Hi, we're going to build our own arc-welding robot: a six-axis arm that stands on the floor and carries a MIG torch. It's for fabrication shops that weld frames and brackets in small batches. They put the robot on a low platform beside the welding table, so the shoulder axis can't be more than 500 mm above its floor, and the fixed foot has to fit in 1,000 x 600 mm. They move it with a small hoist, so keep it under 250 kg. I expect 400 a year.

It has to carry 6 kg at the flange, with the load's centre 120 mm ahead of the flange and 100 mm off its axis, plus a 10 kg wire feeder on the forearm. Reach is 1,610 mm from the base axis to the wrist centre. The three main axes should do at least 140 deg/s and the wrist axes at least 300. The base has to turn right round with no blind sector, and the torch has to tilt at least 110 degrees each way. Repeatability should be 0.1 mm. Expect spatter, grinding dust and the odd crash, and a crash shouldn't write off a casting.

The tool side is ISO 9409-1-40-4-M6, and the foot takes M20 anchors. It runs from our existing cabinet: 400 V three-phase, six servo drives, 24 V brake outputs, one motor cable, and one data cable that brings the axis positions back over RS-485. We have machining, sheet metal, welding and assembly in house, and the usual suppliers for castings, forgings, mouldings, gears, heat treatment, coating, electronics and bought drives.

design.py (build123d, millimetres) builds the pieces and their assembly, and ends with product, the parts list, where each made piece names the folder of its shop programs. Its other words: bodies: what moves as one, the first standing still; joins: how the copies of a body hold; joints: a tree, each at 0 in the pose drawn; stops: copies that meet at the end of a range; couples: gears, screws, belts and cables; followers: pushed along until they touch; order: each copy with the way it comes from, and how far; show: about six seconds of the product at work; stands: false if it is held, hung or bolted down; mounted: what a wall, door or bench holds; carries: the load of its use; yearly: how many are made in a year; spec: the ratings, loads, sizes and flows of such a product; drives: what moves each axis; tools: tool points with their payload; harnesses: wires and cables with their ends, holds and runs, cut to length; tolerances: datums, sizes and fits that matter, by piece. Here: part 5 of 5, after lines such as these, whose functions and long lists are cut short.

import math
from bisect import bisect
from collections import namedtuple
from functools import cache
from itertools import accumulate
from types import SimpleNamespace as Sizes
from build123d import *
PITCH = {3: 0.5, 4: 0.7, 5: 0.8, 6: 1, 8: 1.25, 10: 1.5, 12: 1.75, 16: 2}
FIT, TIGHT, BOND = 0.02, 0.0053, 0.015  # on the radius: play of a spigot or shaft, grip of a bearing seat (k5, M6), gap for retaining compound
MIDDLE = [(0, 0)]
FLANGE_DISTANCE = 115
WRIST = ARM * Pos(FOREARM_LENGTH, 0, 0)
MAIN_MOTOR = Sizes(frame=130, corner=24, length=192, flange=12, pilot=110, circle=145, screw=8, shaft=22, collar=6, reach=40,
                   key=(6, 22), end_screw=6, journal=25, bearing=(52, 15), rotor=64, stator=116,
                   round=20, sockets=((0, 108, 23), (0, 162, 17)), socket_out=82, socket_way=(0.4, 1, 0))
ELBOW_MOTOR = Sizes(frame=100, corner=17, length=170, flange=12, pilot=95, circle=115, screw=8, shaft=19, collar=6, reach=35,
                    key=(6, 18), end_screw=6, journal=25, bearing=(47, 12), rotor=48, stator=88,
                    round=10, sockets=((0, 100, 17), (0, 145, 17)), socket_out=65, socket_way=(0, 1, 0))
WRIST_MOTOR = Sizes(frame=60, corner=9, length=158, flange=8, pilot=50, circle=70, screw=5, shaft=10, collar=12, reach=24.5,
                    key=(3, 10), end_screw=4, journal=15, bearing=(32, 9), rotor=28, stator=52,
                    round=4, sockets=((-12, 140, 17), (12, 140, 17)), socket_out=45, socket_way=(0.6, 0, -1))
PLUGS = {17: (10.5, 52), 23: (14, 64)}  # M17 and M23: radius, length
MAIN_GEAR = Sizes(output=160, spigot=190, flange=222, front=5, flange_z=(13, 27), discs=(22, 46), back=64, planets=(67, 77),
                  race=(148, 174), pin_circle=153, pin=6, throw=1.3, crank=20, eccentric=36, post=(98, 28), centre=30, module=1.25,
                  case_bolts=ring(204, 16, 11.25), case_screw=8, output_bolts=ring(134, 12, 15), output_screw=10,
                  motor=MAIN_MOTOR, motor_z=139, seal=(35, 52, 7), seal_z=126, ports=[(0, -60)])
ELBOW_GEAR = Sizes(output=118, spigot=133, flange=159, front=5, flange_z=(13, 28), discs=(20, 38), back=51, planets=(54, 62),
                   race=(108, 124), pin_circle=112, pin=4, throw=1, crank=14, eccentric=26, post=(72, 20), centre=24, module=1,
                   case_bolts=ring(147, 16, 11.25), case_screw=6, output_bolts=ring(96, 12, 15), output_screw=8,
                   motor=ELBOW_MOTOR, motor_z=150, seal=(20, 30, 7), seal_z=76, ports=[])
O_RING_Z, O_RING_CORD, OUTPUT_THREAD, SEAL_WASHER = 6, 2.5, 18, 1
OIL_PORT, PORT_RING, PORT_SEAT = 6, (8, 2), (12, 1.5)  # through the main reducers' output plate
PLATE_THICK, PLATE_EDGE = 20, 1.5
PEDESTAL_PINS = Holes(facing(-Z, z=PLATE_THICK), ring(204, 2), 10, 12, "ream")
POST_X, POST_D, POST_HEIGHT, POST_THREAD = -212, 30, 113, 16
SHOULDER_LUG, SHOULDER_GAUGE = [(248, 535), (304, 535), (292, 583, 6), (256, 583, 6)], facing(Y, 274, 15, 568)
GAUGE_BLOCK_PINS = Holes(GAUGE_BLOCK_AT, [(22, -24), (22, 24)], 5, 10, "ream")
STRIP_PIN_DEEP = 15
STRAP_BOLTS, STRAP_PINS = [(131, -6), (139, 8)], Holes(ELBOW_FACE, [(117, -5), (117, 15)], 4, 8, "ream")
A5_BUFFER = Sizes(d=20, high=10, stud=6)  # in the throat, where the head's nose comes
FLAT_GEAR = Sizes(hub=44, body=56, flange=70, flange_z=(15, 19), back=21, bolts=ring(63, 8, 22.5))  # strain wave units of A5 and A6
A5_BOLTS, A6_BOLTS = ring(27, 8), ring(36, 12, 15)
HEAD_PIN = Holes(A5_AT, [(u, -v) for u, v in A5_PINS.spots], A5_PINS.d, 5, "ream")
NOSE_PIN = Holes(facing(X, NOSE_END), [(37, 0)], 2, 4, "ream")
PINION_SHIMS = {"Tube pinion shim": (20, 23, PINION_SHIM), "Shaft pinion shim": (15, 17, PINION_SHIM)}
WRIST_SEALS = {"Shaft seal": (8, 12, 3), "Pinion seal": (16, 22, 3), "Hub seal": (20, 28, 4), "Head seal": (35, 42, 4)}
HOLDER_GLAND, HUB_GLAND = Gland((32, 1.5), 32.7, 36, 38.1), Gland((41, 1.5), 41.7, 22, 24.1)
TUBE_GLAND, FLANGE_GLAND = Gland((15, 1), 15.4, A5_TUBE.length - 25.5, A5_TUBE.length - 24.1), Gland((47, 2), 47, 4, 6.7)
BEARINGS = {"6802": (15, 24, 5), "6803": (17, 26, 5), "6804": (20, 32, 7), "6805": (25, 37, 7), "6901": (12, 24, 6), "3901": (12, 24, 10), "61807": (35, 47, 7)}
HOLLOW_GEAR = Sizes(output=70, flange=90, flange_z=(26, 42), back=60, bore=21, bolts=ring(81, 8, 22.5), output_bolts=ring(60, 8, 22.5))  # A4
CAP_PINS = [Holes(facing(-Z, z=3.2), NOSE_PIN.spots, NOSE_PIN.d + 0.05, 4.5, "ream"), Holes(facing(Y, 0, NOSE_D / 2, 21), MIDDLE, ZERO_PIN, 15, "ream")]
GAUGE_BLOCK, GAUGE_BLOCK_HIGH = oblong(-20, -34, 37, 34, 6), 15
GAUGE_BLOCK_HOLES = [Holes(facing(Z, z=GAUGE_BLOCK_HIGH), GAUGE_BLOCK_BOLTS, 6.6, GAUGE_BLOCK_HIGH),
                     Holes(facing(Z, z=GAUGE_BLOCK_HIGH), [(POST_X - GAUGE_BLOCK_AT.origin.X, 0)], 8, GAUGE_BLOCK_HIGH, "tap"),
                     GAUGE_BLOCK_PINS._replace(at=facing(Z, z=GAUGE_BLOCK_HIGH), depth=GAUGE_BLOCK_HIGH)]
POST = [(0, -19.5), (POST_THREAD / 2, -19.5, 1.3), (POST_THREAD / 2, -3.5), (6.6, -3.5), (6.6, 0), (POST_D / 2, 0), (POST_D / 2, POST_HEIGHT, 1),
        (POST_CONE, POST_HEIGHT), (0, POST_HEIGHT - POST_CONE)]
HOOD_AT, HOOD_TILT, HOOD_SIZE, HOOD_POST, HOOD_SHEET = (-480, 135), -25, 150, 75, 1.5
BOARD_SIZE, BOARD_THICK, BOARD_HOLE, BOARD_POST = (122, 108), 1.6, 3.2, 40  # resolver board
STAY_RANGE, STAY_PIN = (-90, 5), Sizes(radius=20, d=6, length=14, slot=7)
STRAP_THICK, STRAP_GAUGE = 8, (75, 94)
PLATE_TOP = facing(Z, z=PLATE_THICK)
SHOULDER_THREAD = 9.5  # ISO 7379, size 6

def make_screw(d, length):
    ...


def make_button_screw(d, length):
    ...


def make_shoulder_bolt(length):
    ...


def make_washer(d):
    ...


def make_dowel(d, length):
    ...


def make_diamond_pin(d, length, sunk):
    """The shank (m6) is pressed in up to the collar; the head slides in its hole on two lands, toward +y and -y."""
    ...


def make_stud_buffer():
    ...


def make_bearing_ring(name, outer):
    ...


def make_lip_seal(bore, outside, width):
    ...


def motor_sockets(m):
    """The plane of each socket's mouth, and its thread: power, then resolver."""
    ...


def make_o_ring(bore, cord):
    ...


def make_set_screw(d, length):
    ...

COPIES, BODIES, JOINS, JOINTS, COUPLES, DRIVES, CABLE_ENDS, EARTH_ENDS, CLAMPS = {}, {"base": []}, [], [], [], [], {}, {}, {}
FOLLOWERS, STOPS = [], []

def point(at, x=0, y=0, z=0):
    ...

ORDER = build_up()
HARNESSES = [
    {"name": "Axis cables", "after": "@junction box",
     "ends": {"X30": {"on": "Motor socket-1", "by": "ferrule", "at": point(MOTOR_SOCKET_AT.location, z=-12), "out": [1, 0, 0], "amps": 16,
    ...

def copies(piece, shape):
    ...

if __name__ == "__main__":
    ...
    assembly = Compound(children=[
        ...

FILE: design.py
        *copies("A5 buffer", make_stud_buffer()),  # A5 buffer
        *copies("Bearing 3901 inner ring", make_bearing_ring("3901", False)),  # Bearing 3901 inner ring
        *copies("Bearing 3901 outer ring", make_bearing_ring("3901", True)),  # Bearing 3901 outer ring
        *copies("Shaft seal", make_lip_seal(*WRIST_SEALS["Shaft seal"])),  # Shaft seal
        *copies("Pinion seal", make_lip_seal(*WRIST_SEALS["Pinion seal"])),  # Pinion seal
        *copies("Hub seal", make_lip_seal(*WRIST_SEALS["Hub seal"])),  # Hub seal
        *copies("Head seal", make_lip_seal(*WRIST_SEALS["Head seal"])),  # Head seal
        *copies("O-ring 8x2", make_o_ring(*PORT_RING)),  # O-ring 8x2
        *copies("O-ring 15x1", make_o_ring(*TUBE_GLAND.ring)),  # O-ring 15x1
        *copies("O-ring 32x1.5", make_o_ring(*HOLDER_GLAND.ring)),  # O-ring 32x1.5
        *copies("O-ring 41x1.5", make_o_ring(*HUB_GLAND.ring)),  # O-ring 41x1.5
        *copies("O-ring 47x2", make_o_ring(*FLANGE_GLAND.ring)),  # O-ring 47x2
        *copies("Dowel 2x8", make_dowel(2, 8)),  # Dowel 2x8
        *copies("Dowel 4x16", make_dowel(4, 16)),  # Dowel 4x16
        *copies("Dowel 5x20", make_dowel(5, 20)),  # Dowel 5x20
        *copies("Dowel 6x14", make_dowel(STAY_PIN.d, STAY_PIN.length)),  # Dowel 6x14
        *copies("Dowel 8x30", make_dowel(8, 30)),  # Dowel 8x30
        *copies("Dowel 10x30", make_dowel(10, 30)),  # Dowel 10x30
        *copies("Dowel 16x40", make_dowel(16 + 2 * TIGHT, 40)),  # Dowel 16x40
        *copies("Diamond pin 4x10", make_diamond_pin(4, 10, HEAD_PIN.depth)),  # Diamond pin 4x10
        *copies("Diamond pin 4x16", make_diamond_pin(4, 16, STRAP_PINS.depth)),  # Diamond pin 4x16
        *copies("Diamond pin 5x20", make_diamond_pin(5, 20, GAUGE_BLOCK_PINS.depth)),  # Diamond pin 5x20
        *copies("Diamond pin 8x30", make_diamond_pin(8, 30, STRIP_PIN_DEEP)),  # Diamond pin 8x30
        *copies("Diamond pin 10x30", make_diamond_pin(10, 30, PEDESTAL_PINS.depth)),  # Diamond pin 10x30
        *copies("Shoulder bolt 6x10", make_shoulder_bolt(10)),  # Shoulder bolt 6x10
        *copies("Shoulder bolt 6x20", make_shoulder_bolt(20)),  # Shoulder bolt 6x20
        *copies("Washer M5", make_washer(5)),  # Washer M5
        *copies("Painted washer M8", make_washer(8)),  # Painted washer M8
        *copies("Painted washer M10", make_washer(10)),  # Painted washer M10
        *copies("Screw M8x70", make_screw(8, 70)),  # Screw M8x70
        *copies("Screw M8x35", make_screw(8, 35)),  # Screw M8x35
        *copies("Screw M5x14", make_screw(5, 14)),  # Screw M5x14
        *copies("Earth screw M6x16", make_screw(6, 16)),  # Earth screw M6x16
        *copies("Painted screw M10x35", make_screw(10, 35)),  # Painted screw M10x35
        *copies("Button screw M4x8", make_button_screw(4, 8)),  # Button screw M4x8
        *copies("Button screw M5x12", make_button_screw(5, 12)),  # Button screw M5x12
        *copies("Button screw M5x30", make_button_screw(5, 30)),  # Button screw M5x30
        *copies("Button screw M6x12", make_button_screw(6, 12)),  # Button screw M6x12
        *copies("Button screw M6x30", make_button_screw(6, 30)),  # Button screw M6x30
        *copies("Screw M8x25", make_screw(8, 25)),  # Screw M8x25
        *copies("Screw M3x10", make_screw(3, 10)),  # Screw M3x10
        *copies("Screw M4x12", make_screw(4, 12)),  # Screw M4x12
        *copies("Earth screw M6x12", make_screw(6, 12)),  # Earth screw M6x12
        *copies("Screw M6x30", make_screw(6, 30)),  # Screw M6x30
        *copies("Screw M6x16", make_screw(6, 16)),  # Screw M6x16
        *copies("Button screw M5x10", make_button_screw(5, 10)),  # Button screw M5x10
        *copies("Painted screw M8x30", make_screw(8, 30)),  # Painted screw M8x30
        *copies("Screw M6x45", make_screw(6, 45)),  # Screw M6x45
        *copies("Screw M10x30", make_screw(10, 30)),  # Screw M10x30
        *copies("Screw M6x25", make_screw(6, 25)),  # Screw M6x25
        *copies("Screw M8x20", make_screw(8, 20)),  # Screw M8x20
        *copies("Screw M6x20", make_screw(6, 20)),  # Screw M6x20
        *copies("Screw M8x30", make_screw(8, 30)),  # Screw M8x30
        *copies("Painted screw M6x30", make_screw(6, 30)),  # Painted screw M6x30
        *copies("Screw M6x75", make_screw(6, 75)),  # Screw M6x75
        *copies("Set screw M3x4", make_set_screw(3, 4)),  # Set screw M3x4
        *copies("Button screw M4x10", make_button_screw(4, 10)),  # Button screw M4x10
        *copies("Screw M5x16", make_screw(5, 16)),  # Screw M5x16
        *copies("Set screw M3x3", make_set_screw(3, 3)),  # Set screw M3x3
        *copies("Screw M6x12", make_screw(6, 12)),  # Screw M6x12
        *copies("Screw M4x25", make_screw(4, 25)),  # Screw M4x25
        *copies("Screw M4x16", make_screw(4, 16)),  # Screw M4x16
        *copies("Screw M5x25", make_screw(5, 25)),  # Screw M5x25
        *copies("Screw M4x10", make_screw(4, 10)),  # Screw M4x10
        *copies("Screw M3x25", make_screw(3, 25)),  # Screw M3x25
        *copies("Screw M4x20", make_screw(4, 20)),  # Screw M4x20
    ])

# Screws in shafts, pulleys and reducers are of class 12.9 and go in with threadlocker; reducer outputs, lids, covers and motors on liquid gasket
STANDARDS = {"Button": "ISO7380", "Set": "ISO4026", "Nut": "ISO4032"}
ORANGE, BLACK = "#f86a08 paint", "#141516 paint"
CAST, IRON, ALLOY, ACETAL, RUBBER = "aluminium A356", "cast iron", "aluminium 7075-T6", "acetal (POM)", "rubber NBR"
URETHANE, FOAM, HARD_SHAFT = "TPU", "foam", "bearing steel 100Cr6"  # the buffers are of 95 Shore A
SHEET, MILD, SHAFT_STEEL, STAINLESS = "steel DC01", "mild steel S235", "steel C45", "stainless steel 303"
GEAR_STEEL, TOUGH_STEEL, BRONZE, SHIM_STEEL = "case-hardening steel 16MnCr5", "alloy steel 42CrMo4", "phosphor bronze", "stainless steel 304"


def thread(d, at, z0, z1, male=False, pitch=None, spots=MIDDLE):
    return [{"male": male, "d": d, "pitch": pitch or PITCH[d], "from": point(at.location, *spot, z0), "to": point(at.location, *spot, z1)} for spot in spots]


def made(material, finish, *names):
    return {name: {"folder": name.lower().replace(" ", "_"), "material": material, "finish": finish} for name in names}


def bought(what, finish, material, grams, **more):
    return {"bought": what, "finish": finish, "material": material, "grams": grams, **more}


def motor_pieces(size, m, what, grams):
    sockets = [t for mouth, d in motor_sockets(m) for t in thread(d, mouth, 0, -10, True, 1)]
    parts = {"housing": ("#222427 paint", "aluminium", 0.24, sockets), "stator": ("copper", "steel", 0.43, []),
             "rotor": ("steel", "steel", 0.2, thread(m.end_screw, Plane.XY, -m.reach, 3 * m.end_screw - m.reach)),
             "brake": ("blackened steel", "steel", 0.09, []), "resolver": ("brass", "steel", 0.01, []), "bearing": ("steel", "steel", 0.015, [])}
    return {f"{size} motor {part}": bought(what, finish, material, round(grams * share), threads=threads) for part, (finish, material, share, threads) in parts.items()}


def reducer_pieces(size, g, what, grams):
    shares = {"pin housing": 0.31, "carrier": 0.42, "bearing": 0.03, "front disc": 0.06, "rear disc": 0.06, "crank": 0.017, "planet": 0.013}
    parts = {f"{size} reducer {part}": bought(what, ORANGE if part == "pin housing" else "steel", "steel", round(grams * share)) for part, share in shares.items()}
    parts[f"{size} reducer carrier"]["threads"] = thread(g.output_screw, Plane.XY, 0, OUTPUT_THREAD, spots=g.output_bolts)
    return {**parts, f"{size} O-ring": {"bought": f"ORING {g.spigot - 4}x{O_RING_CORD}"},
            f"{size} lip seal": bought("radial shaft seal DIN 3760 {}x{}x{} FKM".format(*g.seal), "black rubber", "rubber FKM", g.seal[0] // 2)}


def wave_pieces(axis, what, grams, output, spots, depth):
    parts = {f"{axis} {part}": bought(what, "steel", "steel", round(grams * share)) for part, share in (("circular spline", 0.43), ("flexspline", 0.37), ("wave generator", 0.2))}
    parts[f"{axis} {output}"]["threads"] = thread(4, Plane.XY, 0, depth, spots=spots)
    if axis != "A4":
        parts[f"{axis} wave generator"]["threads"] = thread(4, Plane.XY, FLAT_GEAR.back + 12.5, FLAT_GEAR.back + 0.5)
    return parts


PIECES = {
    **made(CAST, ORANGE, "Column", "Link arm", "Forearm", "Wrist housing", "Fork", "Fork cover", "Head"),
    **made(IRON, BLACK, "Pedestal"),
    **made(MILD, BLACK, "Base plate", "Zero post", "Gauge block", "Shoulder strip", "Elbow strip", "Elbow bracket"),
    **made(MILD, "#2c3034 paint", "Gauge strap"),
    **made(SHEET, BLACK, "Box shell", "Box side right", "Box side left", "Box floor", "Socket panel"),
    **made(SHEET, ORANGE, "Hatch lid", "Belt lid"),
    **made(SHEET, "#2c3034 paint", "Hood"),
    **made(MILD, "zinc steel", "Motor guard", "Conduit stay", "Pulley rim", "Motor slide"),
    **made(GEAR_STEEL, "steel", "Main pinion", "Elbow pinion", "Cross pinion", "Tube pinion", "Shaft pinion"),
    **made(SHAFT_STEEL, "blackened steel", "A4 tube", "A5 tube", "Coupling", "Shaft coupling", "Eccentric bush", "Stop slider"),
    **made(HARD_SHAFT, "steel", "A6 shaft"),
    **made(ALLOY, "aluminium", "Pulley", "A4 pulley", "A5 pulley", "Gear holder"),
    **made(ALLOY, ORANGE, "A4 hub", "Nose cap"),
    **made(TOUGH_STEEL, "steel", "Tool flange"),
    **made(STAINLESS, "stainless steel", "Gauge cartridge"),
    **made(SHIM_STEEL, "stainless steel", "Holder shim"),
    **made(ACETAL, "black plastic", "Guide ring"),
    **made(BRONZE, "bronze", "Stay pivot"),
    **made(URETHANE, "black rubber", "Base buffer", "Shoulder buffer", "Elbow buffer"),
    **made(RUBBER, "black rubber", "Panel gasket"),
    **made(FOAM, "black rubber", "Hood gasket"),
    **made("FR4", "green plastic", "Resolver board"),
    **motor_pieces("Main", MAIN_MOTOR, "AC servo motor 130 frame 400 V 2.9 kW 8 Nm 3500 rpm with 24 V brake and resolver", 12000),
    **motor_pieces("Elbow", ELBOW_MOTOR, "AC servo motor 100 frame 400 V 1.5 kW 4.2 Nm 3500 rpm with 24 V brake and resolver", 6200),
    **motor_pieces("Wrist", WRIST_MOTOR, "AC servo motor 60 frame 400 V 0.5 kW 0.8 Nm 6000 rpm with 24 V brake and resolver", 2000),
    **reducer_pieces("Main", MAIN_GEAR, "two-stage cycloidal reducer size 80, 121:1, 784 Nm", 13100),
    **reducer_pieces("Elbow", ELBOW_GEAR, "two-stage cycloidal reducer size 42, 121:1, 412 Nm", 6300),
    **wave_pieces("A4", "hollow shaft strain wave reducer size 20, 80:1, 34 Nm, with crossed roller bearing", 1380, "circular spline", HOLLOW_GEAR.output_bolts, 12),
    # No housed catalogue unit fits this wrist: the gear maker builds a flat size 20 set, 70 across, onto a thin-section bearing
    **wave_pieces("A5", "flat strain wave reducer size 20, 80:1, 24 Nm, built to order with crossed roller bearing and input bearings", 450, "flexspline", A5_BOLTS, 8),
    **wave_pieces("A6", "flat strain wave reducer size 20, 50:1, 17 Nm, built to order with crossed roller bearing and input bearings", 450, "flexspline", A6_BOLTS, 8),
    **{f"Bearing {size} {which} ring": bought("ball bearing {}-2RS {}x{}x{}".format(size, *BEARINGS[size]), "steel", "steel", {"3901": 9, "61807": 15}[size])
       if size in ("3901", "61807") else {"bought": f"BEARING {size}"} for size in BEARINGS for which in ("inner", "outer")},
    **{name: {"bought": f"{STANDARDS.get(name.split()[0], 'ISO4762')} {name.split()[-1]}", "finish": ORANGE if name.startswith("Painted") else "zinc steel"}
       for name in COPIES if "crew M" in name or name.startswith("Nut")},
    **{name: {"bought": f"ISO7089 {name.split()[-1]}", "finish": ORANGE if name.startswith("Painted") else "zinc steel"} for name in COPIES if "asher M" in name},
    **{name: {"bought": f"{standard} {name.split()[-1]}"} for kind, standard in (("Dowel", "ISO2338"), ("O-ring", "ORING")) for name in COPIES if name.startswith(kind)},
    **{f"Diamond pin {size}": bought(f"diamond locating pin {size} with collar, hardened and ground, shank m6", "blackened steel", "steel", grams)
       for size, grams in (("4x10", 0.8), ("4x16", 1.3), ("5x20", 2.4), ("8x30", 9), ("10x30", 14))},
    **{f"Shoulder bolt 6x{length}": bought(f"shoulder screw ISO 7379 6x{length}", "zinc steel", "steel", 4 + length / 5,
                                           threads=thread(5, Plane.XY, -length, -length - SHOULDER_THREAD, True))
       for length in (10, 20)},
    **{name: bought("radial shaft seal G {}x{}x{} FKM".format(*size), "black rubber", "rubber FKM", size[0] / 10) for name, size in WRIST_SEALS.items()},
    **{name: bought("precision shim ring {}x{}x{}".format(*size), "steel", "spring steel", size[0] / 100) for name, size in PINION_SHIMS.items()},
    "Needle bearing": bought("drawn cup needle bearing HK0812-2RS 8x12x12, greased for life", "steel", "steel", 3.3),
    "Seal track": bought("hardened and ground inner ring IR 12x16x14", "steel", "steel", 9),
    "Clamp post": bought("spacer sleeve 6.4x18x18", "aluminium", "aluminium", 11),
    "A5 buffer": bought("polyurethane buffer 20x10 with M6 stud", "black rubber", "TPU", 8, threads=thread(6, Plane.XY, 0, -A5_BUFFER.stud, True)),
    "Lock nut": {"bought": "ISO7040 M8"},
    "Seal washer": bought("self-centring bonded seal M6, 10x1", "zinc steel", "steel", 0.4),
    "Thrust washer": bought("plain thrust washer 16x30x1.5", "bronze", "sintered bronze", 5),
    "Ring terminal": bought("ring terminal DIN 46234 6-6, for 2.5 to 6 mm2", "zinc steel", "copper", 1.5),  # tinned; the paint is cleared under it
    "Lock washer": bought("toothed lock washer DIN 6798 A6.4", "zinc steel", "spring steel", 0.3),
    "Key": bought("parallel key DIN 6885 A 3x3x10", "steel", "steel", 0.7),
    "Shaft key": bought("parallel key DIN 6885 A 2x2x10", "steel", "steel", 0.3),
    "Circlip": bought("circlip DIN 471 20x1.2", "blackened steel", "spring steel", 1, flexible=True),
    "A4 lip seal": bought("radial shaft seal DIN 3760 70x85x8 FKM", "black rubber", "rubber FKM", 25),
    "Motor belt": bought("toothed belt HTD 295-5M-9", "black rubber", "rubber CR", 11),
    "A5 belt": bought("toothed belt HTD 375-5M-9", "black rubber", "rubber CR", 13),
    "A6 belt": bought("toothed belt HTD 355-5M-9", "black rubber", "rubber CR", 13),
    "Oil plug": bought("pipe plug DIN 906 M10x1, coated with sealant", "zinc steel", "steel", 4, threads=thread(10, Plane.XY, 0, -8, True, 1)),  # its taper is left off
    "Board spacer": bought("hexagon spacer M3x40, male and female", "brass", "brass", 8, threads=thread(3, Plane.XY, 0, -6, True) + thread(3, Plane.XY, BOARD_POST, BOARD_POST - 12)),
    "Hood spacer": bought("hexagon spacer M5x75, male and female", "zinc steel", "steel", 30, threads=thread(5, Plane.XY, 0, -10, True) + thread(5, Plane.XY, HOOD_POST, HOOD_POST - 12)),
    "Wide conduit holder": bought("hinged conduit clamp NW 36", "black plastic", "PA6", 50),
    "Conduit holder": bought("hinged conduit clamp NW 29", "black plastic", "PA6", 47),
    "Link clamp": bought("hinged conduit clamp NW 29 with M6 insert", "black plastic", "PA6", 52, threads=thread(6, Plane.XY, 0, 12.5)),
    "Conduit outlet": bought("flanged conduit gland NW 36", "#2c3034 plastic", "PA6", 130),
    "Motor socket": bought("heavy-duty panel connector 16 B, 40 poles, 500 V 16 A, with earth and screen frame", "#55595d paint", "aluminium", 260),
    "Data socket": bought("M23 panel socket, 12 poles", "steel", "brass", 60, threads=thread(20, Plane.XY, 0, -10, True, 1.5) + thread(23, Plane.XY, 22, 10, True, 1)),
    "Socket nut": bought("lock nut M20x1.5", "steel", "brass", 6, threads=thread(20, Plane.XY, 0, 4, pitch=1.5)),
    "Dust cap": bought("screw cap for M23 sockets", "#f0dc30 plastic", "PA6", 5, threads=thread(23, Plane.XY, -10, 0, pitch=1)),
    **{f"Plug M{size}": bought(f"M{size} cable plug", "#3a3d40 paint", "zinc", 4 * size, threads=thread(size, Plane.XY, -7, 0, pitch=1)) for size in PLUGS},
}
PIECES["Drain plug"] = {**PIECES["Oil plug"], "finish": BLACK}
PIECES["Dowel 16x40"] = bought("hardened dowel pin ISO 8734 A 16m6x40", "steel", "steel", 62)
PIECES["Dowel 4x16"]["finish"] = PIECES["Dowel 8x30"]["finish"] = "blackened steel"
PIECES["Zero post"]["threads"] = thread(POST_THREAD, Plane.XY, POST[2][1], POST[0][1], True)
PIECES["Base plate"]["threads"] = thread(POST_THREAD, PLATE_TOP, 0, -PLATE_THICK, spots=[(POST_X, 0)])
PIECES["Gauge cartridge"]["threads"] = thread(8, Plane.XY, -2, -10, True)
PIECES["Gauge block"]["threads"] = thread(8, Plane.XY, GAUGE_BLOCK_HIGH, 0, spots=GAUGE_BLOCK_HOLES[1].spots)
PIECES["Gauge strap"]["threads"] = thread(8, Plane.XY, 0, STRAP_THICK, spots=[STRAP_GAUGE])

PIECES["Column"]["threads"] = thread(8, SHOULDER_GAUGE, 0, -28)

product = {
    "name": "Six-axis arc-welding robot, 6 kg",
    "yearly": 400,
    "pieces": PIECES,
    "bodies": BODIES,
    "joins": JOINS,
    "joints": JOINTS,
    "couples": COUPLES,
    "followers": FOLLOWERS,
    "stops": STOPS,
    "drives": DRIVES,
    "tools": [{"on": "Tool flange-1", "at": point(WRIST, FLANGE_DISTANCE), "payload_kg": 6}],
    "carries": [{"on": ["Tool flange-1"], "newtons": 60}, {"on": ["Forearm-1"], "newtons": 100}],
    "harnesses": HARNESSES,
    "order": ORDER,
    # The nose is too thin for a diamond pin, so its dowel slides in the cap, and both holes are placed closely
    "tolerances": {name: {"features": [{"at": point(h.at.location, *h.spots[0], -h.depth / 2), "size": "H7", "position": 0.02}]}
                   for name, h in (("Head", NOSE_PIN), ("Nose cap", CAP_PINS[0]))},
    "show": [{"move": {"A1": -35, "A2": 48, "A3": -8, "A4": 40, "A5": 55, "A6": -180}, "seconds": 1.6},
             {"move": {"A1": -25, "A2": 62, "A3": -2, "A4": 20, "A5": 45, "A6": -120}, "seconds": 0.8},
             {"move": {"A1": 0, "A2": 58, "A3": 10, "A4": 0, "A5": 38, "A6": 30}, "seconds": 1.2, "steady": True},
             {"move": {"A1": 25, "A2": 62, "A3": -2, "A4": -20, "A5": 45, "A6": 180}, "seconds": 1.2, "steady": True},
             {"move": {"A1": 45, "A2": 30, "A3": -35, "A4": -120, "A5": -60, "A6": 90}, "seconds": 1.2},
             {"move": {"A1": 0, "A2": 0, "A3": 0, "A4": 0, "A5": 0, "A6": 0}, "seconds": 1.4}],
    "stands": False,
    "mounted": ["Base plate-1"],
    "spec": {"grams": 220000, "volts": 400, "mates": [["Tool flange-1", "PCD 40"]]},
}
